We want our own flying toy next season: a radio-controlled quadcopter styled as a fighter jet, for teenagers and beginners who fly in the living room or in a calm, dry garden. We'd make 100,000 a year. We have a tool room and a hand assembly line, so tooling is fine if it saves money on each piece, but people on the line will fit things the wrong way round if they can. It has to leave our door at about 8 dollars with its battery, not counting the handset and charger.

It must fit a tray in the gift box: at most 200 mm span, 230 mm long and 65 mm high, standing as it would on the floor. Keep it under 65 g ready to fly. I want six minutes in the air on a charge, and a child must be able to swap in a spare battery without tools and without any chance of getting it in backwards. It'll be flown with our 2.4 GHz handset and charged from our USB lead for single 3.7 V lithium cells; you can choose the connector on that lead. It needs lights that show from below.

It will hit walls, and the rotors mustn't touch the wall when it does. It will also fall a metre or so onto hard floors and should fly again. Kids press hard, so 30 N on its back or on the power control, while it stands on a table, mustn't break anything. Motors on toys like this wear out, so a parent should be able to change one without a soldering iron.

# The design

**What 65 g and six minutes ask of a rotor**

I aim for 55 g, so each rotor lifts 13.8 g in a hover. A 43 mm propeller sweeps 1,450 mm², and the ideal power for that lift is 0.84 W. If a small propeller turns half of its shaft power into lift, it needs about 1.7 W. At 26,500 rpm that is 0.6 mN·m.

The other loads are a 30 N press, which in the middle puts 7.5 N on each of four legs, and the fall, which I can't settle by a sum.

**Four rotors inside a jet's outline**

The rotors could stand in a square or in a diamond. The electronics need a tray of 26 by 34 mm in the middle. With neighbouring rotors 59 mm apart, a square puts the tray's corners 21 mm from the rotor axes, inside openings of 24.5 mm radius. Spreading the square until it clears takes the front pair's openings out to about 57 mm each side, just where a fighter tapers to its nose.

The diamond puts one rotor behind the canopy, one in each wing and one between the fins, each 42 mm from the centre. The tray then clears every opening. The openings are 49 mm, which leaves 3 mm round each blade tip and 10.4 mm of foam between neighbours.

**Direct drive from brushed motors**

A geared motor could turn a 55 mm propeller inside the 200 mm span and save about a fifth of the ideal power. It would add gears, a shaft and bearings at each corner. Brushless motors would last longer, but each needs a three-phase driver where a brushed one needs a single MOSFET. The cost aim decides for four bought 7 by 16 mm coreless motors with the propeller pressed on the shaft.

At 17,000 rpm/V the motor gives 0.56 mN·m per ampere:

- A hover takes 1.1 A and 0.6 mN·m, against 0.7 rated. At 65 g it would take all of the rating, which is why I hold 55 g.
- At 35,000 rpm a rotor lifts 13.8 × (35/26.5)² = 24 g. It draws 1.9 A and 1.1 mN·m, for bursts only. That takes 35/17 + 1.9 × 0.82 = 3.6 V at the motor, so it needs a well-charged cell.
- A blocked winding would draw 3.7 / 0.82 = 4.5 A. The board holds the mean to 2.5 A, or 1.4 mN·m, and stops all four motors after 0.2 s.

The shaft runs in the motor's own two bushes. Opposite rotors turn the same way, so one pair against the other gives yaw.

A propeller of the wrong sense would push its corner down. So the front and rear motors have 1 mm shafts and the wing motors 0.8 mm ones, with propellers bored to match. The wider bore drops off the thin shaft, and the narrower one stops on the tip of the thick shaft.

**Foam outside, a hard cross inside**

A hollow ABS body would need two 0.8 mm skins over about 10,600 mm² of plan. That is 18 g before nose, fins and rims, on top of 46 g for everything else. A bead-foam body of expanded polypropylene comes to about 9 g with paint, and it gives when it hits a wall. It is steamed in one piece, with its widest line in the parting plane and drafts of 2° and 4°.

Foam can't hold motors in line or take screws, so an injection-moulded ABS frame does that. Its arms are channels 5.5 mm deep, open below for the leads. The foam is clamped between the tray and a spine cover, squeezed by 0.5 mm.

**Landing without breaking an arm**

Each motor is pushed up into a cup, where four ribs grip it with 0.1 mm of interference. A soft TPE stirrup snaps over the cup, holds the motor in and serves as the leg. I estimate that it folds at about 12 N. On a wing arm that force acts 29 mm from the tray, so 348 N·mm gives about 19 MPa at the root, even without its gusset. That is about half of what ABS stands.

After 4.8 mm of folding, four skids on the battery bay meet the ground, 1 mm before the battery does.

**A battery near the middle**

The nose is the obvious place for the battery. But a 42 mm cell ahead of the front opening sits about 88 mm ahead of the middle, and its module of 18 g moves the centre of gravity by 29 mm. Even with the rear rotor stopped, the front one would have to lift 55 × 29 / 42 = 38 g, and it has 24. So the battery hangs under the tray.

A 500 mAh pouch cell lies in a welded ABS case. The case is lifted into the bay and slid 4 mm forward onto four lips, until two latches click. The connector sits 6.5 mm off the middle and has a key, so a turned battery meets the pins with a blind wall. The board's limit of 10 A stays below the cell's 12.5 A and the connector's 15 A.

**The power button under a hard thumb**

The button stands on a 3.5 N switch that closes at 0.7 mm. Two pins of the frame pass through the board and stop the button's rim at 0.9 mm, so a 30 N press goes into the frame. A press on the cover goes down its two posts, at about 2 MPa each.

**Leads, lamps and aerial**

Two motor leads and two lamp leads share one keyed four-pole plug per arm, pressed in from below through a window in the tray. On the wing arms, motor minus and lamp plus change places. A motor on the wrong arm then has both its leads on battery plus: it stands still, its lamp stays dark, and the board, which finds no current there, starts none of the four. An LED in a soft clear lens shines down from each arm. The aerial is a quarter wave, 30 mm of wire, in a foam slot on the diagonal between two openings, away from the motors.

**Processes at 100,000 a year**

The hard parts are ABS and the propellers PP, all injection moulded. The volume pays for the tools, and snaps and press fits leave eight screws. Each part is drawn in one direction, so that simple two-part tools serve; the soft foot is stripped off its undercut.

**Assembly and repair**

1. Drop the board over the frame's two pins, which admit it one way only, and screw it down.
2. Press in the motors, then add feet, plugs and lamps, all from below.
3. Screw on the bay. Its front and rear posts differ in spacing.
4. Set on the body. Two key ribs let it seat nose first only.
5. Add button and cover from above, and screw the cover from below.
6. Press on the propellers, clip on the guards and slide in the battery.

To change a motor, take out the battery, unclip that rotor's guards and pull off propeller, lens, plug and foot. The spare comes with plug and LED already on its leads; at the front and wing arms they are threaded over the bay's wall. No screw is undone.

**Check against the brief**

- Size: met, at 180 by 208 by 56 mm against 200 by 230 by 65.
- Mass: 55 g by estimate without the guards, to be weighed with them.
- Six minutes: to be tested with the guards on. Without them, 0.5 Ah at 4.5 A gives 6.7 minutes of hover; hard flying gives less.
- Battery swap without tools, one way only: met.
- Handset and USB lead: the single 3.7 V cell suits the lead, which needs the keyed header. The radio is for 2.4 GHz; pairing with the handset is to be tested.
- Lights from below: met, one in each arm.
- Wall contact: met. A flat, upright wall stays about 13 mm from the nearest blade tip, at the tail.
- Fall of a metre: to be tested, also for the wing motors' 0.8 mm shafts, which bend at half the load of 1 mm ones.
- 30 N on back or button: to be tested. In the middle each leg carries 7.5 N, against an estimated 12 N to fold. At the cover's front or rear end the nearest leg would get about 14 N and fold. At the front, the foam nose meets the table after about 5.5 mm and takes a share. At the rear, the leg folds until, after at most 7.8 mm, its motor bears on the foot's floor. The skids there have then sunk only 7.8 × 19 / 42 = 3.5 of their 4.8 mm, so the test must show that the motor's end cap and the leads under it take this load. A push on the button's edge can put nearly all of the load on one stop pin, close to where one of 1.8 mm would buckle. So the pins are 2.2 mm thick, which makes the buckling load (2.2/1.8)⁴ = 2.2 times as high.
- Motor change without soldering: met.
- Cost: not costed. Parts, labour and guards must be added up against the 8 dollars before release. Brushed direct drive, one-piece foam and few screws serve it.

Weak spots, which I accept except where I name a change:

- The openings are bare above and below, and the blades run about 1 mm above the outer wing, so fingers can reach them. Safety for fingers is missed. Each opening needs clip-on guards above and below that keep a child's finger off the blades; how close their bars must lie, how they hold on the foam, and what they take from the lift and the six minutes have to be worked out.
- The brushes wear.
- All four arm plugs are alike, so only the lead colours keep a motor off the wrong arm. The mistake shows when the toy is switched on, and the motor then has to be moved. The line can still make it, so this stays open: the wing arms need plugs and sockets keyed differently from the front and rear ones.
- The board has no reverse protection and relies on the keyed plug.
- Nothing is sealed, so it is for dry weather.
- The centre of gravity lies an estimated 1.5 mm behind the rotors' centre, which costs the rear rotor about 1 g.

I haven't yet put the guards into the model below. They hold up its release.

design.py (build123d, millimetres) builds the pieces and their assembly, and ends with product, the parts list, where each made piece names the folder of its shop programs. Its other words: bodies: what moves as one, the first standing still; joins: how the copies of a body hold; joints: a tree, each at 0 in the pose drawn; holds_by: the pair that keeps a setting, or hand, or load; stops: copies that meet at the end of a range; cables: drawn only; order: each copy with the way it comes from, and how far; show: about six seconds of the product at work; yearly: how many are made in a year; spec: the ratings, loads, sizes and flows of such a product; drives: what moves each axis; balances: it walks, flies, swims or balances. Part 1 of 2:

FILE: design.py
"""A toy quadcopter in a foam fighter-jet body. The nose points to -y."""
import math
from functools import cache

from build123d import *


# Rotors: a diamond. Each station: bearing from +x, sense seen from above, angle of the blades.
ROTOR_REACH = 42
STATIONS = {"front": (270, "CW", -20), "right": (0, "CCW", 47), "rear": (90, "CW", 56), "left": (180, "CCW", -30)}
DUCT_D = 49

# Foam body. Its widest line lies all round in the chord plane, which droops toward the nose.
SPAN, CHORD_Z, DROOP = 180, 23.7, 2
FOAM_DRAFT, EDGE_DRAFT, EDGE_R, RIM_R = 2, 4, 1.5, 0.8
PLANFORM = [(0, -87, 5), (32.5, -65, 4), (45.5, -36, 3), (SPAN / 2 + 0.5, -12.5, 3), (SPAN / 2 - 0.5, 17, 6), (39, 46.5, 1),  # x, y, corner radius
            (57.5, 51, 2.5), (56.5, 70.5, 3), (19, 73.5, 10)]
BUTT_LINES = (0, 10, 18, 28, 42, 66, 95)
DECK = {  # y: heights of the back and of the belly at the butt lines
    -90: ((25.5, 24.5, 23, 22.5, 22.5, 22.5, 22.5), (18.5, 18.5, 18.5, 18.5, 18.5, 18.5, 18.5)),
    -67: ((34.5, 33, 30, 26.5, 24, 23.5, 23.5), (17.5, 18, 18.5, 19, 19, 19, 19)),
    -45: ((35.5, 34.5, 32.5, 29.5, 27, 25, 24.5), (17.5, 17.5, 17.5, 18.5, 19.5, 20, 20)),
    -25: ((35.5, 35, 33.5, 31.5, 29.5, 27, 25), (17.5, 17.5, 17.5, 18, 19.5, 20.5, 20.5)),
    -5: ((36, 35.5, 34, 32, 30, 28, 25.5), (17.5, 17.5, 17.5, 18, 19.5, 21.5, 21.5)),
    15: ((36, 36, 34.5, 31.5, 30, 28.5, 27), (17.5, 17.5, 17.5, 18, 19.5, 21.5, 22)),
    35: ((35, 35, 34, 32, 30.5, 29, 28), (18, 18, 18, 19, 21.5, 23, 23)),
    55: ((32.5, 33, 33, 31.5, 30, 29, 28.5), (19.5, 19.5, 20, 21.5, 23.5, 23.5, 23.5)),
    78: ((30, 30, 30, 30, 29.5, 29, 29), (23, 23, 23.5, 24, 24, 24, 24))}
NOSE_TIP, NOSE_L = -132, 72
NOSE = [(12.2, 0.42), (11.4, 0.56), (6, 0.45)]  # half width, height and depth at the root, each with the power of its ogive
CHINE_W, CHINE_H = 0.5, 0.5
LEDGE, LEDGE_T = [(8, -82.3), (30, -67.4), (30, -64), (8, -78)], 1.6  # the chine runs on under each shoulder
RADOME_Y = -116  # the ring groove round the nose
CANOPY_AT, CANOPY_L, CANOPY_R, CANOPY_RAKE = (0, -86, 27), 60, 9.1, 10
NOZZLE_X, NOZZLE_END = 10.4, 76.5
NOZZLE = [(49, 10.2, 10.2, 4), (63, 10.2, 10.3, 5), (80, 8.5, 8.5, 5)]  # y, half width, height, depth
FIN_X, FIN_R = 31.2, 0.8
FIN = [(29, 25.5, 61, 9.4), (56, 39, 57, 5.4)]  # z, leading edge, trailing edge, thickness
FIN_RIB = (25.8, 31, 58, 33.6)  # inner face, front, rear, top
INTAKE = [(21.5, [(25, -63.5), (32.5, -63.5), (45, -35.5), (45, -29), (33, -29), (27, -45)]),  # z, outline
          (9.5, [(29, -54), (36, -54), (41.8, -41), (41.8, -38), (35, -38), (30, -47)])]
KEEL = [(23, [(35, 25.5), (45, 25.5), (44.5, 34.5), (28.5, 34.5)]),  # a block behind each wing's opening
        (9.5, [(36, 26.5), (44, 26.5), (43.5, 32), (31.5, 32)])]
BLOCK_R, LINE_W, LINE_DEPTH = 1, 1, 0.7
PANEL_LINES = [[(12, -61), (14, -66.3), (12.5, -67.3), (14.5, -74.3), (22.5, -70.5), (21.3, -67.3), (17.3, -69), (16.2, -64.5), (22.8, -60.5), (21.5, -51)],  # on the shoulder
               [(43.5, -22.5), (27.8, -37.5), (29.3, -43.7), (63, -24.6), (61.5, -14)]]  # behind the leading edge
FOAM_SQUEEZE = 0.5  # the cover's screws draw the tray's rim this far into the foam

# Mouldings: wall, drafts, root radius and play
WALL, DRAFT, CORE_DRAFT, ROOT_R, PLAY = 1, 1, 0.6, 0.3, 0.2

# Motor: 716 coreless. The two senses differ in their shafts, so that each takes only its own propeller
MOTOR_D, MOTOR_L, MOTOR_TOP, SHAFT_D, SHAFT_OUT = 7, 16, 25, {"CW": 1, "CCW": 0.8}, 5.5
MOTOR_Z = MOTOR_TOP - MOTOR_L
VOLTS, MOTOR_OHMS, MOTOR_AMPS = 3.7, 0.82, 2.5  # the cell, the winding, and the most that the board lets a motor draw
CAN_GRIP, FOOT_GRIP, SHAFT_GRIP = 0.1, 0.25, 0.05  # interference of the can between its crush ribs and in its soft foot, and of the shaft in its hub

# Propeller
PROP_D, PROP_Z = 43, 26.5
PROP_PITCH = 32
HUB_D, HUB_H, BLADE_Z = 3.7, 5.5, 2.8
BLADE = [(1.1, 2.4), (3.5, 3.1), (6.5, 5.1), (10, 6.7), (13.5, 7.1), (16.5, 6.5), (19, 5), (20.7, 3), (PROP_D / 2, 1)]  # radius, width
BLADE_T = 0.72  # the least wall that fills
BLADE_EDGE, BLADE_TAIL, CAMBER = 0.22, 1.3, 0.04

# Frame
FRAME_Z, TRAY_W, TRAY_L, TRAY_R, TRAY_TOP = 17, 26, 34, 3, 26
ARM_TOP, ARM_ROOT, ARM_TIP, ARM_R = 22.5, (8, 4.8), (39.5, 2.6), 0.8  # root and tip: radius, half width
ROOT_WALL, FLARE_L = 1.5, 6  # an arm's webs thicken toward the tray, and the ribs flare to meet them
GUSSET_HALF, GUSSET_END = 7, 22  # a flange at the root of each wing arm
CUP_D, CUP_Z, CUP_HOLE, NOTCH_W, NOTCH_DEPTH, NOTCH_Z = 9.5, 14.5, 4, 2.6, 1.7, 21.3
CRUSH_W, CRUSH_L = 0.6, 6.5  # ribs in a cup's bore
BEAD, BEAD_TOP, BEAD_GAP = 0.5, 15.5, 6.4  # the foot snaps over a bead on the cup, which stops short of the arm
RIB_AT, RIB_T, RIB_TOP = 4.4, 1.4, 20.9  # they carry the arms' webs across the tray, 1.6 under the board
SCREW_D, SCREW_L, COVER_SCREW_L, PILOT_D, CLEAR_D, HEAD_BORE, SEAT_T, BOSS_D = 1.7, 6, 8, 1.35, 1.9, 3.7, 1.2, 3.8  # tapping screws
POST_X, POST_Y = 9.2, 10
BOARD_POSTS, COVER_POSTS = [(-POST_X, POST_Y), (POST_X, -POST_Y)], [(POST_X, POST_Y), (-POST_X, -POST_Y)]
STOP_PINS, STOP_D, STOP_SEAT_D = [(-0.5, -RIB_AT), (2, RIB_AT)], 2.2, 3.1  # they carry the board, let it in one way only, and stop the button
LUGS, LUG_W, LUG_T = [(16, -15.6), (17.8, 15.6)], 4.4, 1.8  # front and rear differ, so that the bay fits one way only
BAY_POSTS = [(way * x, y) for way in (-1, 1) for x, y in LUGS]
KEY_T, KEY_TOP = 1.3, 22.4  # a rib on each front lug lets the body on nose first only

# Feet and lamps
FOOT_D, FOOT_W, FOOT_FLOOR, FOOT_SEAT, FOOT_R, SKIRT_D, SKIRT_Z = 9.2, 5, 1.2, 5.6, 1, 12, 13.3
LEAD_RISE, LEAD_GROOVE = 4.3, 2.2  # the motor leads climb to the arm this far from the shaft
LAMP_AT, LENS_L, LENS_T, LED_SIZE, LED_GRIP = 32.6, 4.4, 1.7, (2, 1.25, 0.8), 0.1
EAR_L, EAR_OUT, LENS_GAP = 1.6, 0.5, 2.3  # the lens's ears catch in notches of the arm, and the motor leads pass between them

# Flight board
BOARD_W, BOARD_L, BOARD_T, BOARD_R, BOARD_Z = 23, 31, 0.8, 2, ARM_TOP
BOARD_TOP = BOARD_Z + BOARD_T
ARM_SOCKET, ARM_PLUG, SOCKET_INSET, POLE_PITCH, PLUG_GRIP = (4.5, 6.6, 1.5), (3.2, 5.2, 1.3), 3.8, 1.2, 0.06  # Molex Pico-EZmate, 4 poles, with a friction lock
SUPPLY_PAD, SUPPLY_HOLE, ANTENNA_PAD, ANTENNA_HOLE = (-7.35, -13.9), 1.2, (-7.8, 13.6), 0.6
ANTENNA_END, ANTENNA_SLOT = 30, 2  # the wire lies on the diagonal between two openings, in a slot of the foam
BAROMETER_AT, PAD_D, PAD_BORE, PAD_T = (3.9, 12), 6.3, 3.3, 3
SWITCH_SIZE, PLUNGER_D, PLUNGER_L, SWITCH_H = (4.7, 3.5, 1.6), 2, 1.3, 2.5  # tactile switch, Panasonic EVQP2 size
STROKE = 0.9  # the switch closes at 0.7, and its rubber plunger gives the rest

# Spine cover and power button
COVER_Z, PANEL_W, PANEL_L, PANEL_TOP = 34.6, 14.6, 27.4, 36.4
RAIL_X, RAIL_W, RAIL_END, RAIL_TOP = 8.9, 1.6, 18.4, 37
TAB_X, TAB_W, TAB_L, TAB_TOP = 11.6, 2.2, 23, 36.5
BUTTON_D, BUTTON_TOP, DISH_D = 9.2, PANEL_TOP, 5.6
COLLAR_Z, STEM_D = 32.4, 2.4
STOP_TOP = COLLAR_Z - WALL - STROKE

# Battery module
CELL_SIZE, CELL_Y = (20, 42, 8), 6.5  # 802040 pouch cell, 2 mm longer for its protection circuit; 1 mm of air lies under it
PACK_W, PACK_FRONT, PACK_REAR, PACK_H, PACK_R, PACK_WALL = 23, -25, 29, 11, 1.8, 1.2
PACK_SEAM, CELL_FRONT = FRAME_Z - PLAY - PACK_H / 2, CELL_Y - CELL_SIZE[1] / 2
TONGUE_W, TONGUE_H, RIDGE_W, RIDGE_H = 0.5, 0.4, 0.4, 0.25  # the weld's step, and the energy director on it
HOOK_Y, HOOK_L, HOOK_OUT, HOOK_H, PACK_TRAVEL = -15.6, 3.4, 1, 3, 4  # the module is lifted in and slid forward onto four lips
LATCH_Y, LATCH_GAP, LATCH_T, LATCH_END = 10, 1.6, 1.2, 30.5  # a latch arm on each side; its root is the rear hook
BARB_Y, BARB, BARB_L, CATCH_L, PRESS_L = 24, 0.9, 2, 1.5, 4
LATCH_X = PACK_W / 2 + LATCH_GAP + LATCH_T
PLUG_X = -6.5  # off the middle: upside down, the module meets the pins with its blind wall
PLUG_SIZE, PLUG_FLANGE, PIN_PITCH, PIN_D, PIN_L = (6, 5, 4), (6, 0.9, 7), 2.5, 1.5, 3
PLUG_KEY, FLANGE_DROP = (1.2, 3.4, 0.8), 3  # a blade over the pins meets the plug first, and enters it one way up only
SOCKET_W, SOCKET_FLANGE, SOCKET_HEAD = 6.4, (9, 1.5), (5, 2.8)
BAY_Z, BAY_WALL, BAY_TOP, SKID_Z, SKID_L, SEAT_D, SEAT_H = 7, 1.15, 12, 4.8, 7, 5.8, 0.8
BAY_IN, BAY_FRONT, LIP_TOP = PACK_W / 2 + HOOK_OUT + PLAY, PACK_FRONT - 0.1, PACK_SEAM - HOOK_H - 0.1
SOCKET_Y = BAY_FRONT - BAY_WALL - 0.1 - SOCKET_FLANGE[1] / 2

# Wires: outer diameters of 30, 32 and 22 AWG, and the heights at which they run
MOTOR_WIRE, LAMP_WIRE, SUPPLY_WIRE, PLUG_LANE, MOTOR_LANE, SUPPLY_LANE = 0.6, 0.5, 1.3, 21.6, 21, 18.6


def slope(angle):
    return math.tan(math.radians(angle))


def chord_z(y):
    return CHORD_Z + y * slope(DROOP)


CHORD = Plane.XY.rotated((DROOP, 0, 0)).moved(Pos(0, 0, CHORD_Z))


def at_station(name, radius=0, z=0):
    """A place on a rotor's arm: +x runs out along it."""
    return Rot(0, 0, STATIONS[name][0]) * Pos(radius, 0, z)


def toward_edge(name, width, length):
    """Half the size of a centred rectangle, along that arm."""
    return (length if name in ("front", "rear") else width) / 2


def outline(corners):
    """A face through corners (x, y), each rounded by its third number if it has one."""
    with BuildSketch() as sketch:
        Polygon(*[c[:2] for c in corners], align=None)
        for x, y, radius in (c for c in corners if len(c) > 2):
            fillet(sketch.vertices().sort_by_distance((x, y, 0))[0], radius)
    face = sketch.face()
    return face if face.normal_at().Z > 0 else -face


def both_sides(half):
    return half + [(-x, *rest) for x, *rest in half[::-1] if x]


def and_mirrored(shape):
    return [shape, shape.mirror(Plane.YZ)]


def oblong(x0, x1, y0, y1, radius=0):
    return outline([(x, y, radius) if radius else (x, y) for x, y in ((x0, y0), (x1, y0), (x1, y1), (x0, y1))])


def centred(width, length, radius=0):
    return oblong(-width / 2, width / 2, -length / 2, length / 2, radius)


def drafted(face, z0, z1, draft=DRAFT):
    """The face at z0, drawn up or down to z1 and narrowing on its way."""
    solid = Solid.extrude_taper(face, (0, 0, abs(z1 - z0)), draft) if draft else Solid.extrude(face, (0, 0, abs(z1 - z0)))
    return Pos(0, 0, z0) * (solid if z1 > z0 else solid.mirror(Plane.XY))


def peg(x, y, d, z0, z1, draft=DRAFT):
    """A round of diameter d at z0 that narrows toward z1."""
    base, high = Plane((x, y, z0), z_dir=(0, 0, z1 - z0)), abs(z1 - z0)
    return Solid.make_cone(d / 2, d / 2 - high * slope(draft), high, base) if draft else Solid.make_cylinder(d / 2, high, base)


def rounded(solid, end, radius):
    """The solid with the edges of its bottom (0) or top (-1) face rounded."""
    return solid.fillet(radius, solid.faces().sort_by(Axis.Z)[end].edges())


def roots(part, z):
    """The inside corners at height z, where walls and posts meet a floor."""
    return part.edges().filter_by(lambda edge: all(abs((edge @ t).Z - z) < 0.01 for t in (0, 0.5, 1)) and edge.is_interior)


def lead_in(x, y, d, z, way, size=0.3):
    """The chamfer at the mouth of a bore of diameter d that runs up (1) or down (-1) from z."""
    return peg(x, y, d + 2 * size, z, z + way * (size + 0.1), 45)


def pilot(x, y, z0, z1):
    """The cored hole for a tapping screw that enters at z0."""
    return [peg(x, y, PILOT_D + 0.05, z0, z1, CORE_DRAFT), lead_in(x, y, PILOT_D, z0, 1 if z1 > z0 else -1)]


# ---------------------------------------------------------------- foam body
@cache
def deck():
    """Back and belly of fuselage, wings and tailplanes, lofted through the table of heights."""
    xs = [-x for x in BUTT_LINES[:0:-1]] + list(BUTT_LINES)
    sections = []
    for y, rows in DECK.items():
        back, belly = (Edge.make_spline([Vector(x, y, z) for x, z in zip(xs, row[:0:-1] + row)], parameters=xs) for row in rows)
        sections.append(Wire([back, Edge.make_line(back @ 1, belly @ 1), belly, Edge.make_line(belly @ 0, back @ 0)]))
    return Solid.make_loft(sections)


def pod_section(y, half, high, deep, full=0.8, lean=0.1, chine=0):
    """Two arches that meet in the chord plane; with a chine the lower one is wider by a ledge."""
    def arch(w, h, z):
        side = [(w, z), (w - lean * abs(h), z + 0.8 * h), (w * full, z + 1.2 * h)]
        return Edge.make_bezier(*[(x, y, v) for x, v in both_sides(side)])

    step = min(CHINE_H, high / 4) if chine else 0
    upper, lower = arch(half, high - step, chord_z(y) + step), arch(half + chine, -deep, chord_z(y))
    ledges = [Edge.make_line(lower @ end, upper @ end) for end in (0, 1)] if chine else []
    return Wire([upper, lower, *ledges])


def nose_section(y, grow=0):
    fill = 1 - (1 - (y - NOSE_TIP) / NOSE_L) ** 2
    return pod_section(y, *(size * fill ** power + grow for size, power in NOSE), full=1, chine=CHINE_W)


def nose():
    with BuildPart() as groove:
        with Locations((0, RADOME_Y, chord_z(RADOME_Y))):
            Box(30, LINE_W + 0.6, 30)
        add(Solid.make_loft([nose_section(RADOME_Y + dy, grow) for dy, grow in ((-LINE_W, 0.8), (0, -LINE_DEPTH), (LINE_W, 0.8))], ruled=True), mode=Mode.SUBTRACT)
    return Solid.make_loft([nose_section(NOSE_TIP + NOSE_L * (k / 24) ** 2) for k in range(2, 25)]) - groove.part


def canopy():
    with BuildPart() as part:
        with BuildSketch():
            Ellipse(CANOPY_R, CANOPY_L / 2)
            split(bisect_by=Plane.YZ)
        revolve(axis=Axis.Y)
    return Pos(*CANOPY_AT) * Rot(CANOPY_RAKE, 0, 0) * Rot(0, 90, 0) * part.part


def nozzle():
    with BuildPart() as part:
        add(Solid.make_loft([pod_section(*row, full=0.15, lean=0.35) for row in NOZZLE]))
        for way in (1, -1):
            split(bisect_by=Plane((0, NOZZLE_END, chord_z(NOZZLE_END)), z_dir=(0, -1, way * slope(EDGE_DRAFT))))
    return Pos(NOZZLE_X, 0, 0) * part.part


def fin():
    inner, front, rear, top = FIN_RIB
    with BuildPart() as part:
        loft([Pos(FIN_X, 0, z) * oblong(-t / 2, t / 2, y0, y1) for z, y0, y1, t in FIN], ruled=True)
        fillet(part.edges().filter_by(lambda e: e.center().Z > FIN[0][0] + 1), FIN_R)
        add(drafted(oblong(inner, FIN_X, front, rear, 1), FIN[0][0], top, EDGE_DRAFT))
    return part.part


def belly_block(rows):
    """An intake or a keel."""
    with BuildPart() as part:
        loft([Pos(0, 0, z) * outline(corners) for z, corners in rows], ruled=True)
        fillet(part.edges().filter_by(lambda e: e.center().Z < rows[0][0] - 1), BLOCK_R)
    return part.part


def ledge():
    return CHORD * drafted(outline(LEDGE), CHINE_H / 2, CHINE_H / 2 - LEDGE_T, EDGE_DRAFT)


def duct(name, grow=0):
    """A rotor's opening, narrowest in the chord plane."""
    x, y, _ = at_station(name, ROTOR_REACH).position
    rings = [Wire.make_circle(DUCT_D / 2 + grow + abs(dz) * slope(FOAM_DRAFT), Plane((x, y, chord_z(y) + dz), x_dir=(x, y, y * slope(DROOP)), z_dir=CHORD.z_dir)) for dz in (-15, 0, 20)]
    return Solid.make_loft(rings, ruled=True)


def panel_lines():
    """Grooves of even depth in the back."""
    with BuildSketch() as lines:
        for points in PANEL_LINES:
            with BuildLine():
                Polyline(*points)
                offset(amount=LINE_W / 2, side=Side.BOTH)
            make_face()
        mirror(about=Plane.YZ)
    under = Pos(0, 0, -LINE_DEPTH) * deck()
    return [drafted(face if face.normal_at().Z > 0 else -face, CHORD_Z, CHORD_Z + 20, 0) - under for face in lines.faces()]


def on_rim(edge):
    """Where a rotor's opening meets the back."""
    axes = [at_station(name, ROTOR_REACH).position for name in STATIONS]
    on_wall = lambda p: min(math.hypot(p.X - a.X, p.Y - a.Y) for a in axes) < DUCT_D / 2 + RIM_R
    return all(on_wall(p) and p.Z > chord_z(p.Y) + 0.1 for p in (edge @ 0, edge @ 0.5, edge @ 1))


@cache
def skin():
    with BuildPart() as part:
        extrude(CHORD * outline(both_sides(PLANFORM)), amount=20, taper=EDGE_DRAFT, both=True)
        add(deck(), mode=Mode.INTERSECT)
        fillet([edge for face in part.faces().sort_by(SortBy.AREA)[-2:] for edge in face.edges()], EDGE_R)
        add(and_mirrored(nozzle()))
        add([duct(name) for name in STATIONS], mode=Mode.SUBTRACT)
        fillet(part.edges().filter_by(on_rim), RIM_R)
        add(panel_lines(), mode=Mode.SUBTRACT)
        add(nose() + canopy() - duct("front", RIM_R + 0.5))
        for feature in (fin(), belly_block(INTAKE), belly_block(KEEL), ledge()):
            add(and_mirrored(feature))
    return part.part


def tray_pocket():
    """Room for the tray"""
    return drafted(centred(TRAY_W + 4 * PLAY, 54), FRAME_Z - 3, TRAY_TOP - FOAM_SQUEEZE, FOAM_DRAFT)


def antenna_slot():
    """From the tray's corner toward the left fin"""
    slot = oblong(TRAY_W / 2, math.sqrt(2) * ANTENNA_END + 1, -ANTENNA_SLOT / 2 - 0.15, ANTENNA_SLOT / 2 + 0.15, 0.8)
    return Rot(0, 0, 135) * drafted(slot, FRAME_Z - 1, TRAY_TOP - FOAM_SQUEEZE + PLAY, FOAM_DRAFT)


def belly_pockets():
    """Room for the wing arms, the lugs and the keys"""
    floor, (key_x, key_y) = FRAME_Z - 3, LUGS[0]
    return [drafted(centred(44, 2 * (ARM_ROOT[1] + PLAY)), floor, ARM_TOP, FOAM_DRAFT), drafted(gusset_plan(2 * PLAY), floor, FRAME_Z + WALL + PLAY, FOAM_DRAFT),
            *[drafted(Pos(0, y, 0) * centred(2 * x + LUG_W + 0.8, LUG_W + 0.8, LUG_W / 2), floor, FRAME_Z + LUG_T, FOAM_DRAFT) for x, y in LUGS],
            drafted(Pos(0, key_y, 0) * centred(2 * key_x + 3, KEY_T + 0.9), floor, KEY_TOP + PLAY, FOAM_DRAFT)]


def spine_holes():
    """A way for the button, and the holes that guide the cover's posts to their screws"""
    return [peg(0, 0, BUTTON_D + 3.8, COVER_Z + 1, TRAY_TOP - 1, FOAM_DRAFT), *[peg(x, y, BOSS_D + 0.7, COVER_Z + 1, TRAY_TOP - 1, FOAM_DRAFT) for x, y in COVER_POSTS]]


@cache
def make_body():
    with BuildPart() as part:
        add(skin())
        add([tray_pocket(), antenna_slot(), *belly_pockets()], mode=Mode.SUBTRACT)
        add(drafted(cover_plan(PLAY + 0.1, 4), COVER_Z + 4, COVER_Z, FOAM_DRAFT), mode=Mode.SUBTRACT)
        add(spine_holes(), mode=Mode.SUBTRACT)
    return part.part


# ---------------------------------------------------------------- frame, feet and lamps
def arm_half(r):
    """Half an arm's width at that radius."""
    (root, wide), (tip, narrow) = ARM_ROOT, ARM_TIP
    return wide + (narrow - wide) * (r - root) / (tip - root)


def arm_plan(r0, r1, inset=0):
    return outline([(r, way * (arm_half(r) - inset)) for r, way in ((r0, -1), (r1, -1), (r1, 1), (r0, 1))])


def channel(name):
    """The lead channel under an arm, from the tray into the cup. It is open below, so that the leads are laid in with their plug on."""
    start = toward_edge(name, TRAY_W, TRAY_L) - 2 * WALL
    side = [(r, arm_half(r) - wall) for r, wall in ((ROTOR_REACH, WALL), (LAMP_AT - LENS_L, WALL), (start, ROOT_WALL))]
    return at_station(name) * drafted(outline(side + [(r, -y) for r, y in side[::-1]]), CUP_Z - 0.5, ARM_TOP - WALL)


def gusset_plan(grow=0):
    side = [(TRAY_W / 2 - WALL, GUSSET_HALF + grow), (GUSSET_END, arm_half(GUSSET_END) - 0.2 + grow)]
    return outline(both_sides([(x, -y) for x, y in side] + side[::-1]))


def rib_flares(name):
    wall = toward_edge(name, TRAY_W, TRAY_L) - WALL / 2
    corners = [(wall - FLARE_L, RIB_AT - RIB_T / 2 + 0.1), (wall, arm_half(wall) - ROOT_WALL), (wall, RIB_AT), (wall - FLARE_L, RIB_AT)]
    flare = drafted(outline(corners), FRAME_Z, RIB_TOP)
    return [at_station(name) * side for side in (flare, flare.mirror(Plane.XZ))]


def bead(grow=0):
    """A ramp and a square shoulder round a cup's mouth; the gap under the arm keys the foot"""
    r = CUP_D / 2 + grow
    with BuildPart() as part:
        with BuildSketch(Plane.XZ):
            Polygon((0, CUP_Z), (r - 0.05, CUP_Z), (r + BEAD - 0.01, BEAD_TOP - 0.3), (r + BEAD, BEAD_TOP + grow), (0, BEAD_TOP + grow), align=None)
        revolve(axis=Axis.Z)
        add(drafted(oblong(-CUP_D, 0, grow - BEAD_GAP / 2, BEAD_GAP / 2 - grow), CUP_Z, FRAME_Z, 0), mode=Mode.SUBTRACT)
    return part.part


def cup():
    """A motor's cup, with a slot down each side that lets air at the can."""
    r, top = CUP_D / 2, MOTOR_TOP + WALL
    with BuildPart() as part:
        with BuildSketch(Plane.XZ) as section:
            Polygon((0, CUP_Z), (r - 0.05, CUP_Z), (r, BEAD_TOP), (r - (top - BEAD_TOP) * slope(DRAFT), top), (0, top), align=None)
            fillet(section.vertices().group_by(Axis.Y)[-1].sort_by(Axis.X)[-1], ARM_R)
        revolve(axis=Axis.Z)
        add(bead())
        with PolarLocations(r, 2, start_angle=90):
            add(drafted(centred(2 * NOTCH_DEPTH, NOTCH_W), top, NOTCH_Z, 2), mode=Mode.SUBTRACT)
    return part.part


def motor_seat():
    """The bore for a 7 mm can: four crush ribs grip it, and it stops against the lip"""
    r = MOTOR_D / 2 + 0.03
    mouth = r + (MOTOR_TOP - CUP_Z) * slope(CORE_DRAFT)
    with BuildPart() as part:
        with BuildSketch(Plane.XZ):
            Polygon((0, CUP_Z), (mouth, CUP_Z), (r, MOTOR_TOP), (CUP_HOLE / 2, MOTOR_TOP), (CUP_HOLE / 2 - 0.02, MOTOR_TOP + WALL), (0, MOTOR_TOP + WALL), align=None)
        revolve(axis=Axis.Z)
        with Locations((0, 0, MOTOR_TOP)), PolarLocations(r, 4, start_angle=45):
            Box(1, CRUSH_W, CRUSH_L, align=(Align.CENTER, Align.CENTER, Align.MAX), mode=Mode.SUBTRACT)
        add(peg(0, 0, MOTOR_D - CAN_GRIP, CUP_Z, MOTOR_TOP, 0))
    return part.part


def wall_post(x, y, d):
    """A post under the board, run into the tray's side wall."""
    post = drafted(oblong(POST_X - d / 2, TRAY_W / 2 + d, y - d / 2, y + d / 2, d / 2 - 0.1), FRAME_Z + WALL, BOARD_Z)
    return (post if x > 0 else post.mirror(Plane.YZ)) & drafted(centred(TRAY_W - WALL, TRAY_L), FRAME_Z, TRAY_TOP, 0)


def ear_notch():
    """A notch in an arm's shoulder; the lens's ear rests on its sill."""
    inner = arm_half(LAMP_AT) - WALL - 0.25
    return drafted(oblong(LAMP_AT - EAR_L / 2 - 0.15, LAMP_AT + EAR_L / 2 + 0.15, inner, inner + 3 * WALL), ARM_TOP, FRAME_Z + LENS_T - 0.1)


def stop_pin(x, y):
    """A seat under the board, and a pin through it up to the button's rim"""
    pin = peg(x, y, STOP_D, BOARD_Z, STOP_TOP, CORE_DRAFT)
    return [peg(x, y, STOP_SEAT_D, FRAME_Z, BOARD_Z), pin.chamfer(0.3, None, pin.faces().sort_by(Axis.Z)[-1].edges())]


def lead_notches():
    """In the tray's wall, open above: the battery's leads and the antenna drop into them with the board"""
    supply = Pos(SUPPLY_PAD[0], -TRAY_L / 2 + 0.3, 0) * centred(PIN_PITCH + SUPPLY_WIRE + 0.6, 3.4)
    aerial = Pos(-TRAY_W / 2, ANTENNA_PAD[1], 0) * centred(3.4, 1.4)
    return [drafted(supply, TRAY_TOP, FRAME_Z + WALL), drafted(aerial, TRAY_TOP, BOARD_TOP + 1)]


@cache
def make_frame():
    arm = drafted(arm_plan(ARM_ROOT[0], ARM_TIP[0]), FRAME_Z, ARM_TOP)
    arm = arm.fillet(ARM_R, arm.edges().group_by(Axis.Z)[-1].sort_by(SortBy.LENGTH)[-2:]) - [ear_notch(), ear_notch().mirror(Plane.XZ)]
    rim, (key_x, key_y) = WALL + (TRAY_TOP - FRAME_Z) * slope(CORE_DRAFT), LUGS[0]
    room = lambda floor: drafted(centred(TRAY_W - 2 * rim, TRAY_L - 2 * rim, TRAY_R - WALL), TRAY_TOP, floor, CORE_DRAFT)
    with BuildPart() as part:
        add(drafted(centred(TRAY_W, TRAY_L, TRAY_R), FRAME_Z, TRAY_TOP, CORE_DRAFT))
        add([at_station(name) * arm for name in STATIONS])
        add([at_station(name, ROTOR_REACH) * cup() for name in STATIONS])
        add([drafted(Pos(0, y, 0) * centred(2 * x + LUG_W, LUG_W, LUG_W / 2 - 0.1), FRAME_Z, FRAME_Z + LUG_T) for x, y in LUGS])
        add(drafted(gusset_plan(), FRAME_Z, FRAME_Z + WALL))
        add(room(FRAME_Z + WALL), mode=Mode.SUBTRACT)
        add([wall_post(x, y, BOSS_D) for x, y in BOARD_POSTS] + [wall_post(x, y, HEAD_BORE + 2.2 * WALL) for x, y in COVER_POSTS])
        add([peg(x, y, BOSS_D, FRAME_Z, BAY_Z + SEAT_T) for x, y in BAY_POSTS])
        add([channel(name) for name in STATIONS], mode=Mode.SUBTRACT)
        for z in (FRAME_Z + WALL, FRAME_Z + LUG_T):
            fillet(roots(part, z), ROOT_R)
        add(and_mirrored(drafted(oblong(TRAY_W / 2 - WALL, key_x + 1, key_y - KEY_T / 2, key_y + KEY_T / 2), FRAME_Z + WALL, KEY_TOP)))
        for name in STATIONS:  # a window under each arm's socket
            add(room(FRAME_Z - 1) & at_station(name) * drafted(oblong(RIB_AT, TRAY_L, -RIB_AT, RIB_AT), FRAME_Z - 1, RIB_TOP, 0), mode=Mode.SUBTRACT)
        with GridLocations(2 * RIB_AT, 0, 2, 1):
            add(drafted(centred(RIB_T, TRAY_L - WALL), FRAME_Z, RIB_TOP))
        with GridLocations(0, 2 * RIB_AT, 1, 2):
            add(drafted(centred(TRAY_W - WALL, RIB_T), FRAME_Z, RIB_TOP))
        add([flare for name in STATIONS for flare in rib_flares(name)])
        for x, y in STOP_PINS:
            add(stop_pin(x, y))
        add(lead_notches(), mode=Mode.SUBTRACT)
        add([at_station(name, ROTOR_REACH) * motor_seat() for name in STATIONS], mode=Mode.SUBTRACT)
        for x, y in BOARD_POSTS:
            add(pilot(x, y, BOARD_Z, FRAME_Z), mode=Mode.SUBTRACT)
        for x, y in COVER_POSTS:
            add([peg(x, y, HEAD_BORE, FRAME_Z, BOARD_Z - SEAT_T), peg(x, y, CLEAR_D, FRAME_Z, BOARD_Z, 0)], mode=Mode.SUBTRACT)
        for x, y in BAY_POSTS:
            add(pilot(x, y, BAY_Z + SEAT_T, BAY_Z + SEAT_T + SCREW_L), mode=Mode.SUBTRACT)
    return part.part


def stirrup(bottom):
    """The outside of a foot's leg."""
    return drafted(oblong(-LEAD_RISE - LEAD_GROOVE / 2 - 0.9, FOOT_D / 2, -FOOT_W / 2, FOOT_W / 2, 1.2), FRAME_Z - PLAY, bottom)


def make_foot():
    """A soft stirrup under a skirt that snaps over the cup's bead. It holds the motor in, shields the leads and leaves both sides of the can bare.
    In a hard landing its legs, of 80 Shore A, fold at about 12 N, before an arm yields."""
    bore, top = MOTOR_D - FOOT_GRIP, FRAME_Z - PLAY
    with BuildPart() as part:
        add(rounded(stirrup(0), 0, FOOT_R))
        add([peg(0, 0, SKIRT_D, top, CUP_Z), peg(0, 0, SKIRT_D - 2 * (top - CUP_Z) * slope(DRAFT), CUP_Z, SKIRT_Z, 45)])
        add([peg(0, 0, CUP_D + 0.1, top, CUP_Z), lead_in(0, 0, CUP_D + 0.1, top, -1, 0.2), bead(0.1)], mode=Mode.SUBTRACT)
        add([peg(0, 0, bore, CUP_Z, MOTOR_Z, 0), lead_in(0, 0, bore, CUP_Z, -1)], mode=Mode.SUBTRACT)
        add(rounded(drafted(centred(FOOT_SEAT, 2 * FOOT_W), MOTOR_Z, FOOT_FLOOR), 0, 0.8) + drafted(centred(FOOT_SEAT, 2 * FOOT_W), MOTOR_Z, SKIRT_Z, 0), mode=Mode.SUBTRACT)
        add(rounded(drafted(oblong(PLAY - LEAD_RISE - LEAD_GROOVE / 2, 0, -LEAD_GROOVE / 2, LEAD_GROOVE / 2, 0.8), top, FOOT_FLOOR + 0.1), 0, 0.5), mode=Mode.SUBTRACT)
    return part.part


def make_lens():
    """A soft clear plug, flush in the arm's channel. It grips the LED and keeps the leads in; a fingernail pulls it out."""
    (length, width, high), side, web = LED_SIZE, arm_half(LAMP_AT) - WALL - 0.15, ARM_TOP - WALL - FRAME_Z
    with BuildPart() as part:
        add(drafted(Pos(-LAMP_AT, 0, 0) * arm_plan(LAMP_AT - LENS_L / 2, LAMP_AT + LENS_L / 2, WALL + 0.05), LENS_T, 0))
        with BuildSketch(Plane.YZ):
            Polygon((LENS_GAP / 2, LENS_T), (side + 0.1 + EAR_OUT, LENS_T), (side + 0.1 + EAR_OUT, LENS_T + 0.4), (side - 0.15, web), (LENS_GAP / 2 + 0.05, web), align=None)
            mirror(about=Plane.YZ)
        extrude(amount=EAR_L / 2, both=True)
        add(drafted(centred(length - LED_GRIP, width - LED_GRIP), LENS_T, LENS_T - high, 0), mode=Mode.SUBTRACT)
    return part.part


def make_led():
    with BuildPart() as part:
        Box(*LED_SIZE, align=(Align.CENTER, Align.CENTER, Align.MIN))
    return part.part


# ---------------------------------------------------------------- motors, with z = 0 at the face of the end cap
def make_stator(sense="CW"):
    """Steel can, end cap, and the magnet that hangs from the flange with a sintered bush at each end."""
    r, bush, top = MOTOR_D / 2, SHAFT_D[sense] / 2 + 0.02, MOTOR_L
    with BuildPart() as part:
        with BuildSketch(Plane.XZ):
            Polygon((0, 0), (r - 0.2, 0), (r, 0.2), (r, top - 0.3), (r - 0.3, top), (1.3, top), (1.3, top + 0.5), (bush, top + 0.5), (bush, top - 1.5), (0.9, top - 1.5),
                    (0.9, 6), (bush, 6), (bush, 4.6), (2.3, 4.6), (2.3, top - 1), (r - 0.4, top - 1), (r - 0.4, 1.5), (0, 1.5), align=None)
        revolve(axis=Axis.Z)
    return part.part


def make_rotor(sense="CW"):
    """Shaft, commutator and the self-supporting winding, a bell that turns round the magnet."""
    r, top = SHAFT_D[sense] / 2, MOTOR_L + SHAFT_OUT
    with BuildPart() as part:
        with BuildSketch(Plane.XZ):
            Polygon((0, 1.6), (0.8, 1.6), (0.8, 3.4), (2.9, 3.4), (2.9, MOTOR_L - 1.6), (2.5, MOTOR_L - 1.6), (2.5, 4.2), (1, 4.2), (1, 4.55), (r, 4.55),
                    (r, top - 0.1), (r - 0.1, top), (0, top), align=None)  # the thick shaft's tip is wider than the narrow bore
        revolve(axis=Axis.Z)
    return part.part


# ---------------------------------------------------------------- propellers
def blade_slope(r):
    return PROP_PITCH / (2 * math.pi * math.hypot(r, 6))


def blade_section(r, width):
    """A cambered aerofoil at radius r: a round nose toward +y, and a tail that tapers to a thin edge."""
    point = lambda y, dz: (r, y, BLADE_Z + y * blade_slope(r) + dz)
    half, thick, edge = width / 2, BLADE_T / 2 * math.hypot(1, blade_slope(r)), BLADE_EDGE / 2
    nose, tail = half - min(BLADE_T, width / 3), min(BLADE_TAIL, width / 3) - half
    arch = lambda y: CAMBER * width * (1 - (y / half) ** 2)
    faces = [[Edge.make_bezier(point(half, 0), point(half, way * thick), point(nose, arch(nose) + way * thick)),
              Edge.make_three_point_arc(*[point(y, arch(y) + way * thick) for y in (nose, 0, tail)]),
              Edge.make_line(point(tail, arch(tail) + way * thick), point(-half, way * edge))] for way in (1, -1)]
    return Wire([*faces[0], Edge.make_line(point(-half, edge), point(-half, -edge)), *faces[1]])


@cache
def make_propeller_ccw(shaft="CCW"):
    r, band, bore = HUB_D / 2, 1.2, (SHAFT_D[shaft] - SHAFT_GRIP) / 2
    seat = MOTOR_TOP + SHAFT_OUT - PROP_Z
    with BuildPart() as part:
        with BuildSketch(Plane.XZ):
            Polygon((bore + 0.3, 0), (r - 0.1, 0), (r, BLADE_Z - band), (r, BLADE_Z + band), (r - 0.05, HUB_H - 0.25), (r - 0.3, HUB_H), (0.7, HUB_H), (0.5, HUB_H - 0.4),
                    (0, HUB_H - 0.4), (0, seat), (bore, seat), (bore, 0.3), align=None)
        revolve(axis=Axis.Z)
        with PolarLocations(0, 2):
            add(Solid.make_loft([blade_section(*row) for row in BLADE]))
    return part.part


def make_propeller_cw():
    with BuildPart() as part:
        mirror(make_propeller_ccw("CW"), about=Plane.XZ)
    return part.part


# ---------------------------------------------------------------- board, spine cover and button
def socket_reach(name):
    """How far out along that arm its socket sits, under the board."""
    return toward_edge(name, BOARD_W, BOARD_L) - SOCKET_INSET


def supply_pad(way):
    """Where the battery's plus (1) or minus (-1) lead is soldered into the board."""
    return SUPPLY_PAD[0] + way * PIN_PITCH / 2, SUPPLY_PAD[1]


def make_board():
    with BuildPart() as part:
        with BuildSketch():
            RectangleRounded(BOARD_W, BOARD_L, BOARD_R)
            for places, d in ((BOARD_POSTS + COVER_POSTS, CLEAR_D), (STOP_PINS, STOP_D + PLAY), ([supply_pad(1), supply_pad(-1)], SUPPLY_HOLE), ([ANTENNA_PAD], ANTENNA_HOLE)):
                with Locations(*places):
                    Circle(d / 2, mode=Mode.SUBTRACT)
        extrude(amount=BOARD_T)
    return part.part


def arm_plug_plan(grip=0):
    """Two shoulders at the inner end let the plug in one way only."""
    length, width, _ = ARM_PLUG
    inner, half, key = 0.4 - length / 2, (width + grip) / 2, 0.3
    side = [(inner, half + key), (inner + 1, half + key), (inner + 1, half), (inner + length, half)]
    return outline(side + [(x, -y) for x, y in side[::-1]])


def make_arm_socket():
    """It hangs under the board, at z = 0; the plug is pressed up into it, and the leads leave toward +x."""
    length, width, high = ARM_SOCKET
    with BuildPart() as part:
        add(drafted(oblong(-2, length - 2, -width / 2, width / 2), 0, -high, 0))
        add(drafted(arm_plug_plan(), ARM_PLUG[2] - high - 0.1, -high, 0), mode=Mode.SUBTRACT)
        add(drafted(oblong(0, length, -1.9 * POLE_PITCH, 1.9 * POLE_PITCH), PLUG_LANE + MOTOR_WIRE / 2 + 0.05 - BOARD_Z, -high, 0), mode=Mode.SUBTRACT)
    return part.part


def make_arm_plug():
    face = -ARM_SOCKET[2] - 0.1
    with BuildPart() as part:
        add(drafted(arm_plug_plan(PLUG_GRIP), face, face + ARM_PLUG[2], 0))
    return part.part


def make_barometer_pad():
    """An open-cell ring round the barometer. The body presses on it, so that air reaches the sensor only through its pores."""
    with BuildPart() as part:
        with BuildSketch():
            Circle(PAD_D / 2)
            Circle(PAD_BORE / 2, mode=Mode.SUBTRACT)
        extrude(amount=PAD_T)
    return part.part


def make_switch():
    with BuildPart() as part:
        Box(*SWITCH_SIZE, align=(Align.CENTER, Align.CENTER, Align.MIN))
        add(peg(0, 0, PLUNGER_D + 0.1, SWITCH_SIZE[2], SWITCH_H - PLUNGER_L - STROKE - 0.1, 0), mode=Mode.SUBTRACT)
    return part.part


def make_plunger():
    with BuildPart() as part:
        add(peg(0, 0, PLUNGER_D, SWITCH_H - PLUNGER_L, SWITCH_H, 0))
    return part.part


def cover_plan(grow=0, run_on=0):
    """An H: the panel, a rail along each side of it, and a wing for each tab."""
    inner, outer, wing = RAIL_X - RAIL_W / 2 - 0.1 - grow, RAIL_X + RAIL_W / 2 + 0.1 + grow, TAB_X + TAB_W / 2 + 0.3 + grow
    end = [(0, PANEL_L / 2 + 0.2 + grow), (inner, PANEL_L / 2 + 0.2 + grow), (inner, RAIL_END + run_on), (outer, RAIL_END + run_on),
           (outer, TAB_L / 2 + 1 + grow), (wing, TAB_L / 2 + 1 + grow, 1)]
    return outline(both_sides([(x, -y, *r) for x, y, *r in end[1:]] + end[:0:-1]))


def make_cover():
    plate, hole = COVER_Z + WALL, BUTTON_D + 2 * PLAY
    with BuildPart() as part:
        add(drafted(cover_plan(), COVER_Z, plate))
        add(drafted(centred(PANEL_W, PANEL_L, 0.6), plate, PANEL_TOP, 15))
        for way in (1, -1):
            add(rounded(drafted(Pos(way * RAIL_X, 0, 0) * centred(RAIL_W, 2 * RAIL_END - PLAY), plate, RAIL_TOP, 5), -1, 0.4))
            add(drafted(Pos(way * TAB_X, 0, 0) * centred(TAB_W, TAB_L, 0.5), plate, TAB_TOP, 15))
        add(drafted(centred(PANEL_W - 1.2, PANEL_L - 2.2, 0.6), COVER_Z, PANEL_TOP - WALL, 15), mode=Mode.SUBTRACT)
        add(peg(0, 0, hole + 2.2 * WALL, PANEL_TOP - WALL, COLLAR_Z))  # guide of the button
        add([peg(x, y, BOSS_D + 0.2, COVER_Z, BOARD_TOP) for x, y in COVER_POSTS])
        fillet(roots(part, COVER_Z), ROOT_R)
        add([peg(0, 0, hole + 0.15, COLLAR_Z, PANEL_TOP), lead_in(0, 0, hole + 0.15, COLLAR_Z, 1, 0.2)], mode=Mode.SUBTRACT)
        for x, y in COVER_POSTS:
            add(pilot(x, y, BOARD_TOP, COVER_Z), mode=Mode.SUBTRACT)
    return part.part


def make_button():
    """A hollow cap, flush with the panel, whose stem stands on the switch. Its rim moves between the cover's collar and the frame's stop pins."""
    foot, rim = BOARD_TOP + SWITCH_H, COLLAR_Z
    with BuildPart() as part:
        add(rounded(peg(0, 0, BUTTON_D + 0.1, rim, BUTTON_TOP), -1, 0.4))
        add(peg(0, 0, BUTTON_D + 2, rim - WALL, rim))
        add(peg(0, 0, BUTTON_D - 2 * WALL, rim - WALL, BUTTON_TOP - 1.3), mode=Mode.SUBTRACT)
        add(peg(0, 0, STEM_D, BUTTON_TOP - 1.3, foot))
        add(peg(0, 0, DISH_D, BUTTON_TOP, BUTTON_TOP - 0.3, 45), mode=Mode.SUBTRACT)
        for z in (rim, BUTTON_TOP - 1.3):
            fillet(roots(part, z), ROOT_R)
    return part.part


# ---------------------------------------------------------------- battery bay and module
def bay_wall():
    """A U round the module's nose and sides. Each leg steps out round a latch arm, and ends in the square catch for its barb."""
    t, step, latch, barb, catch = BAY_WALL, LATCH_Y - HOOK_L / 2 - PLAY, LATCH_X + PLAY, LATCH_X + BARB + PLAY, BARB_Y + 0.15
    bulge, end = BARB_Y - 2 * BARB_L, catch + CATCH_L
    outside = [(BAY_IN + t, BAY_FRONT - t, t + ROOT_R), (BAY_IN + t, step - t, ROOT_R), (latch + t, step - t), (latch + t, bulge - 0.3), (barb + t, bulge + BARB_L - 0.3), (barb + t, end)]
    inside = [(latch, end), (latch, catch), (barb, catch), (barb, bulge + BARB_L), (latch, bulge), (latch, step, ROOT_R), (BAY_IN, step), (BAY_IN, BAY_FRONT, ROOT_R)]
    return outline(both_sides(outside + inside))


def make_bay():
    """The lower cover: a wall with lips and catches for the module, a seat for the socket, and a cup for each of the frame's posts.
    Four skids reach 1 mm below the module, and piers above them lead a hard landing into the frame."""
    (wide, thick), wall, plate = SOCKET_FLANGE, bay_wall(), BAY_Z + SEAT_T
    walls_at, (rear_x, rear_y) = (BAY_IN, LATCH_X + PLAY), LUGS[1]
    with BuildPart() as part:
        add(drafted(wall, BAY_Z, BAY_TOP, CORE_DRAFT))
        add(drafted(oblong(PLUG_X - wide / 2 - 1.3, PLUG_X + wide / 2 + 1.3, SOCKET_Y - thick / 2 - 1.3, BAY_FRONT, 0.8), BAY_Z, FRAME_Z, CORE_DRAFT))
        for (x, y), inner in zip(LUGS, walls_at):
            add(and_mirrored(drafted(oblong(inner, inner + BAY_WALL, y - LUG_W / 2, y + LUG_W / 2), BAY_Z, FRAME_Z, CORE_DRAFT)))
            add(and_mirrored(drafted(oblong(inner, inner + BAY_WALL, y - SKID_L / 2, y + SKID_L / 2), BAY_Z, SKID_Z)))
            add(and_mirrored(peg(x, y, SEAT_D, BAY_Z, plate + SEAT_H) + drafted(oblong(inner + 0.3, x, y - LUG_W / 2 - 0.3, y + LUG_W / 2 + 0.3), BAY_Z, plate)))
        add(and_mirrored(drafted(outline([(LATCH_X + BARB, rear_y), (rear_x + SEAT_D / 2 - 0.3, rear_y + 1), (LATCH_X + BARB + BAY_WALL, BARB_Y), (LATCH_X + BARB + 0.5, BARB_Y)]), BAY_Z, plate)))
        for y, inner in zip((HOOK_Y, LATCH_Y), walls_at):
            add(and_mirrored(drafted(oblong(PACK_W / 2 + PLAY, inner + 0.5, y - HOOK_L / 2 - 0.5, y + HOOK_L / 2), BAY_Z, LIP_TOP)))
        add(drafted(Pos(PLUG_X, SOCKET_Y, 0) * centred(wide + 0.4, thick + 0.3), FRAME_Z, LIP_TOP, CORE_DRAFT), mode=Mode.SUBTRACT)
        add(drafted(oblong(PLUG_X - SOCKET_W / 2 - PLAY, PLUG_X + SOCKET_W / 2 + PLAY, SOCKET_Y, BAY_FRONT + 1), FRAME_Z, LIP_TOP, CORE_DRAFT), mode=Mode.SUBTRACT)
        for x, y in BAY_POSTS:
            add([peg(x, y, BOSS_D + 0.2, plate + SEAT_H, plate, 12), peg(x, y, CLEAR_D, BAY_Z, plate, 0)], mode=Mode.SUBTRACT)
    return part.part


def pack_plan(inset=0):
    return oblong(inset - PACK_W / 2, PACK_W / 2 - inset, PACK_FRONT + inset, PACK_REAR - inset, PACK_R - inset)


def plug_window(way):
    wide, _, high = PLUG_SIZE
    return drafted(Pos(PLUG_X, PACK_FRONT, 0) * centred(wide + 0.2, 2 * PACK_WALL + 0.3), -way * 1.2, way * (high / 2 + 0.1))


def half_shell(way):
    """Half of the module's case, below (-1) or above (1) its seam at z = 0. One rib holds the plug's flange, and another keeps the cell off its leads."""
    depth, inside, floor = way * PACK_H / 2, way * (PACK_H / 2 - WALL), min(0, -way)
    behind = PACK_FRONT + PACK_WALL + PLUG_FLANGE[1] + PLAY
    with BuildPart() as room:
        add(drafted(pack_plan(PACK_WALL), 0, inside))
        fillet(room.faces().sort_by(Axis.Z)[floor].edges(), ROOT_R)
    with BuildPart() as part:
        add(rounded(drafted(pack_plan(), 0, depth), floor, WALL))
        add(room.part, mode=Mode.SUBTRACT)
        add(drafted(Pos(PLUG_X, behind + PACK_WALL / 2, 0) * centred(PLUG_SIZE[0], PACK_WALL), inside, way * PLUG_SIZE[2] / 2))
        add(drafted(Pos(0, CELL_FRONT - PLAY - PACK_WALL / 2, 0) * centred(CELL_SIZE[0] / 2, PACK_WALL), inside, way * PLUG_SIZE[2] / 2))
    return part.part


def weld_tongue():
    """It locates the shells on each other. The ridge on its top melts in the weld, until the rims meet."""
    middle = PACK_WALL - TONGUE_W / 2
    with BuildPart() as part:
        with BuildSketch(Plane.XZ):
            with Locations((PACK_W / 2 - middle, 0)):
                Polygon(*both_sides([(TONGUE_W / 2, 0), (RIDGE_W / 2, TONGUE_H), (0.02, TONGUE_H + RIDGE_H)]), align=None)
        sweep(path=pack_plan(middle).outer_wire())
    return part.part


def latch():
    """An arm with a square barb and a ribbed pad. A pinch of 1 N on both pads frees the module; the case's wall stops them."""
    side, root, inner, pad = PACK_W / 2, LATCH_Y - HOOK_L / 2, LATCH_X - LATCH_T, LATCH_END - PRESS_L
    with BuildPart() as part:
        add(drafted(outline([(side - 0.5, root), (LATCH_X, root), (LATCH_X, BARB_Y - BARB_L), (LATCH_X + BARB, BARB_Y - 0.4), (LATCH_X + BARB, BARB_Y), (LATCH_X, BARB_Y),
                             (LATCH_X, LATCH_END), (inner, LATCH_END), (inner, root + HOOK_L, 0.6), (side - 0.5, root + HOOK_L)]), 0, -HOOK_H, CORE_DRAFT))
        with Locations((LATCH_X, pad + PRESS_L / 2, 0)), GridLocations(0, PRESS_L / 3, 1, 3):
            add(peg(0, 0, 1, 0, -HOOK_H, CORE_DRAFT))
    return part.part


def make_lower_shell():
    side = PACK_W / 2
    with BuildPart() as part:
        add([half_shell(-1), weld_tongue()])
        add(and_mirrored(drafted(oblong(side - 0.5, side + HOOK_OUT, HOOK_Y - HOOK_L / 2, HOOK_Y + HOOK_L / 2), 0, -HOOK_H)))
        add(and_mirrored(latch()))
        add(drafted(Pos(PLUG_X, PACK_FRONT + PACK_WALL + 0.6, 0) * centred(WALL, 2), WALL - PACK_H / 2, -FLANGE_DROP - 0.1))  # only the short end of the plug's flange fits over it
        add(plug_window(-1), mode=Mode.SUBTRACT)
    return part.part


def make_upper_shell():
    with BuildPart() as part:
        add(half_shell(1))
        add([drafted(pack_plan(PACK_WALL - TONGUE_W - 0.05), 0, TONGUE_H + 0.05), plug_window(1)], mode=Mode.SUBTRACT)
    return part.part


def make_cell():
    with BuildPart() as part:
        Box(*CELL_SIZE, align=(Align.CENTER, Align.CENTER, Align.MIN))
        fillet(part.edges(), 1.2)
    return part.part

def make_plug():
    """Two-pole receptacle with a keyway; its mouth is at y = 0. The charging lead has the same keyed header as the craft."""
    wide, long, high = PLUG_KEY
    with BuildPart() as part:
        Box(*PLUG_SIZE, align=(Align.CENTER, Align.MIN, Align.CENTER))
        with Locations((0, PACK_WALL + 0.1, -FLANGE_DROP)):
            Box(*PLUG_FLANGE, align=(Align.CENTER, Align.MIN, Align.MIN))
        with Locations((0, 0, PLUG_SIZE[2] / 2)):
            Box(wide + PLAY, long + PLAY, high + PLAY, align=(Align.CENTER, Align.MIN, Align.MAX), mode=Mode.SUBTRACT)
        with Locations(Plane.XZ), GridLocations(PIN_PITCH, 0, 2, 1):
            CounterSinkHole(PIN_D / 2, PIN_D / 2 + 0.3, PIN_L + 0.6, 90)
    return part.part


def make_socket():
    """Two-pole header with a key; its leads are crimped inside its head. y = 0 is the middle of its flange."""
    high, face, pins = FRAME_Z - LIP_TOP, BAY_FRONT - SOCKET_Y, PACK_SEAM - LIP_TOP
    with BuildPart() as part:
        Box(*SOCKET_FLANGE, high, align=(Align.CENTER, Align.CENTER, Align.MIN))
        Box(SOCKET_W, face, high, align=(Align.CENTER, Align.MIN, Align.MIN))
        add(drafted(oblong(-SOCKET_HEAD[0] / 2, SOCKET_HEAD[0] / 2, -SOCKET_FLANGE[1] / 2, face), high, high + SOCKET_HEAD[1], 0))
        with Locations((0, face, pins + PLUG_SIZE[2] / 2 - 0.1)):
            Box(*PLUG_KEY, align=(Align.CENTER, Align.MIN, Align.MAX))
        with BuildSketch(Plane.XZ):
            with Locations((0, pins)), GridLocations(PIN_PITCH, 0, 2, 1):
                Circle(PIN_D / 2)
        extrude(amount=-face - PIN_L)
        chamfer(part.edges().filter_by(GeomType.CIRCLE).group_by(Axis.Y)[-1], 0.3)
    return part.part


def tapping_screw(length):
    """Pan head with a cross recess."""
    r, head, high = SCREW_D / 2, 1.6, 1.4
    with BuildPart() as part:
        with BuildSketch(Plane.XZ):
            Polygon((0, -length), (0.15, -length), (r, 0.8 * SCREW_D - length), (r, 0), (head, 0), (head, 0.8), (1.1, high), (0, high), align=None)
        revolve(axis=Axis.Z)
        with Locations((0, 0, high)), PolarLocations(0, 2, angular_range=180):
            Box(1.8, 0.4, 1.6, mode=Mode.SUBTRACT)
    return part.part


def make_screw():
    return tapping_screw(SCREW_L)


def make_cover_screw():
    return tapping_screw(COVER_SCREW_L)


# ---------------------------------------------------------------- wiring
def on_arm(name, *steps):
    """Cable points (radius, side, z) with their directions, turned onto an arm."""
    turned = lambda v: list((at_station(name) * Pos(*v)).position)
    return [["airframe", turned(point), turned(way)] for point, way in steps]


UP, DOWN, INWARD, AFT = (0, 0, 1), (0, 0, -1), (-1, 0, 0), (0, 1, 0)


def on_airframe(*steps):
    return [["airframe", list(point), list(way)] for point, way in steps]


def into_plug(name, pole):
    """The last stretch of a lead, to one of the poles -1.5 to 1.5 of its arm's plug."""
    mouth, side = socket_reach(name) + 0.4 + ARM_PLUG[0] / 2, pole * POLE_PITCH
    return [((mouth + 2.3, side, MOTOR_LANE), INWARD), ((mouth, side, PLUG_LANE), INWARD)]


def motor_lead(name, way, colour):
    """The plus (1) or minus (-1) lead: from the end cap round the foot, up beside the can, along the arm and into the plug."""
    bend, rise = 2, ROTOR_REACH - LEAD_RISE
    side, pole = (-way * 0.45, 1 - way / 2) if STATIONS[name][1] == "CW" else (way * 0.45, way / 2)
    low = MOTOR_Z - bend - 1
    return {"d": MOTOR_WIRE, "finish": f"{colour} plastic", "through": on_arm(
        name, ((rise + 2 * bend, side, MOTOR_Z), DOWN), ((rise + 2 * bend, side, low + bend), DOWN), ((rise + bend, side, low), INWARD), ((rise, side, low + bend), UP),
        ((rise, side, MOTOR_LANE - bend), UP), ((rise - bend, side, MOTOR_LANE), INWARD), ((LAMP_AT - LENS_L, side, MOTOR_LANE), INWARD), *into_plug(name, pole))}


def lamp_lead(name, way, colour):
    bend, side, top = 1.5, way * 0.35, FRAME_Z + LENS_T
    spread, pole = (-1, way / 2 - 1) if STATIONS[name][1] == "CW" else (way, 1.5 * way)
    return {"d": LAMP_WIRE, "finish": f"{colour} plastic", "through": on_arm(
        name, ((LAMP_AT, side, top), UP), ((LAMP_AT - bend, side, top + bend), INWARD), ((LAMP_AT - 2 * LENS_L, side + spread * POLE_PITCH, top + bend), INWARD), *into_plug(name, pole))}


def supply_lead(way, colour):
    """Soldered to the board before that is fitted."""
    (x, y), bend = supply_pad(way), BOARD_Z - SUPPLY_LANE
    return {"d": SUPPLY_WIRE, "finish": f"{colour} silicone", "through": on_airframe(
        ((PLUG_X + way * PIN_PITCH / 2, BAY_FRONT, SUPPLY_LANE), AFT), ((x, y - bend, SUPPLY_LANE), AFT), ((x, y, BOARD_Z), UP))}


def cell_lead(way, colour):
    """From the protection circuit, across the cell's end and round into the plug."""
    x, y, back, z = PLUG_X + way * PIN_PITCH / 2, CELL_FRONT - SUPPLY_WIRE / 2, PACK_FRONT + PLUG_SIZE[1], PACK_SEAM + way * 0.8
    return {"d": SUPPLY_WIRE, "finish": f"{colour} silicone", "through": on_airframe(
        ((-PLUG_X, y, z), INWARD), ((x + y - back, y, z), INWARD), ((x, back, PACK_SEAM), (0, -1, 0)))}


def antenna():
    """A quarter wave, 30 mm of wire. It leaves the tray at a corner and lies in the foam, 30 mm from the nearest motor."""
    (x, y), bend, ease = ANTENNA_PAD, 3 * MOTOR_WIRE, 1
    z, out = BOARD_TOP + bend, (-1, 1, 0)
    return {"d": MOTOR_WIRE, "finish": "grey plastic", "through": on_airframe(
        ((x, y, BOARD_TOP), UP), ((x - bend, y, z), INWARD), ((math.sqrt(2) * ease - y, y, z), INWARD), ((-y - ease, y + ease, z), out), ((-ANTENNA_END, ANTENNA_END, z), out))}
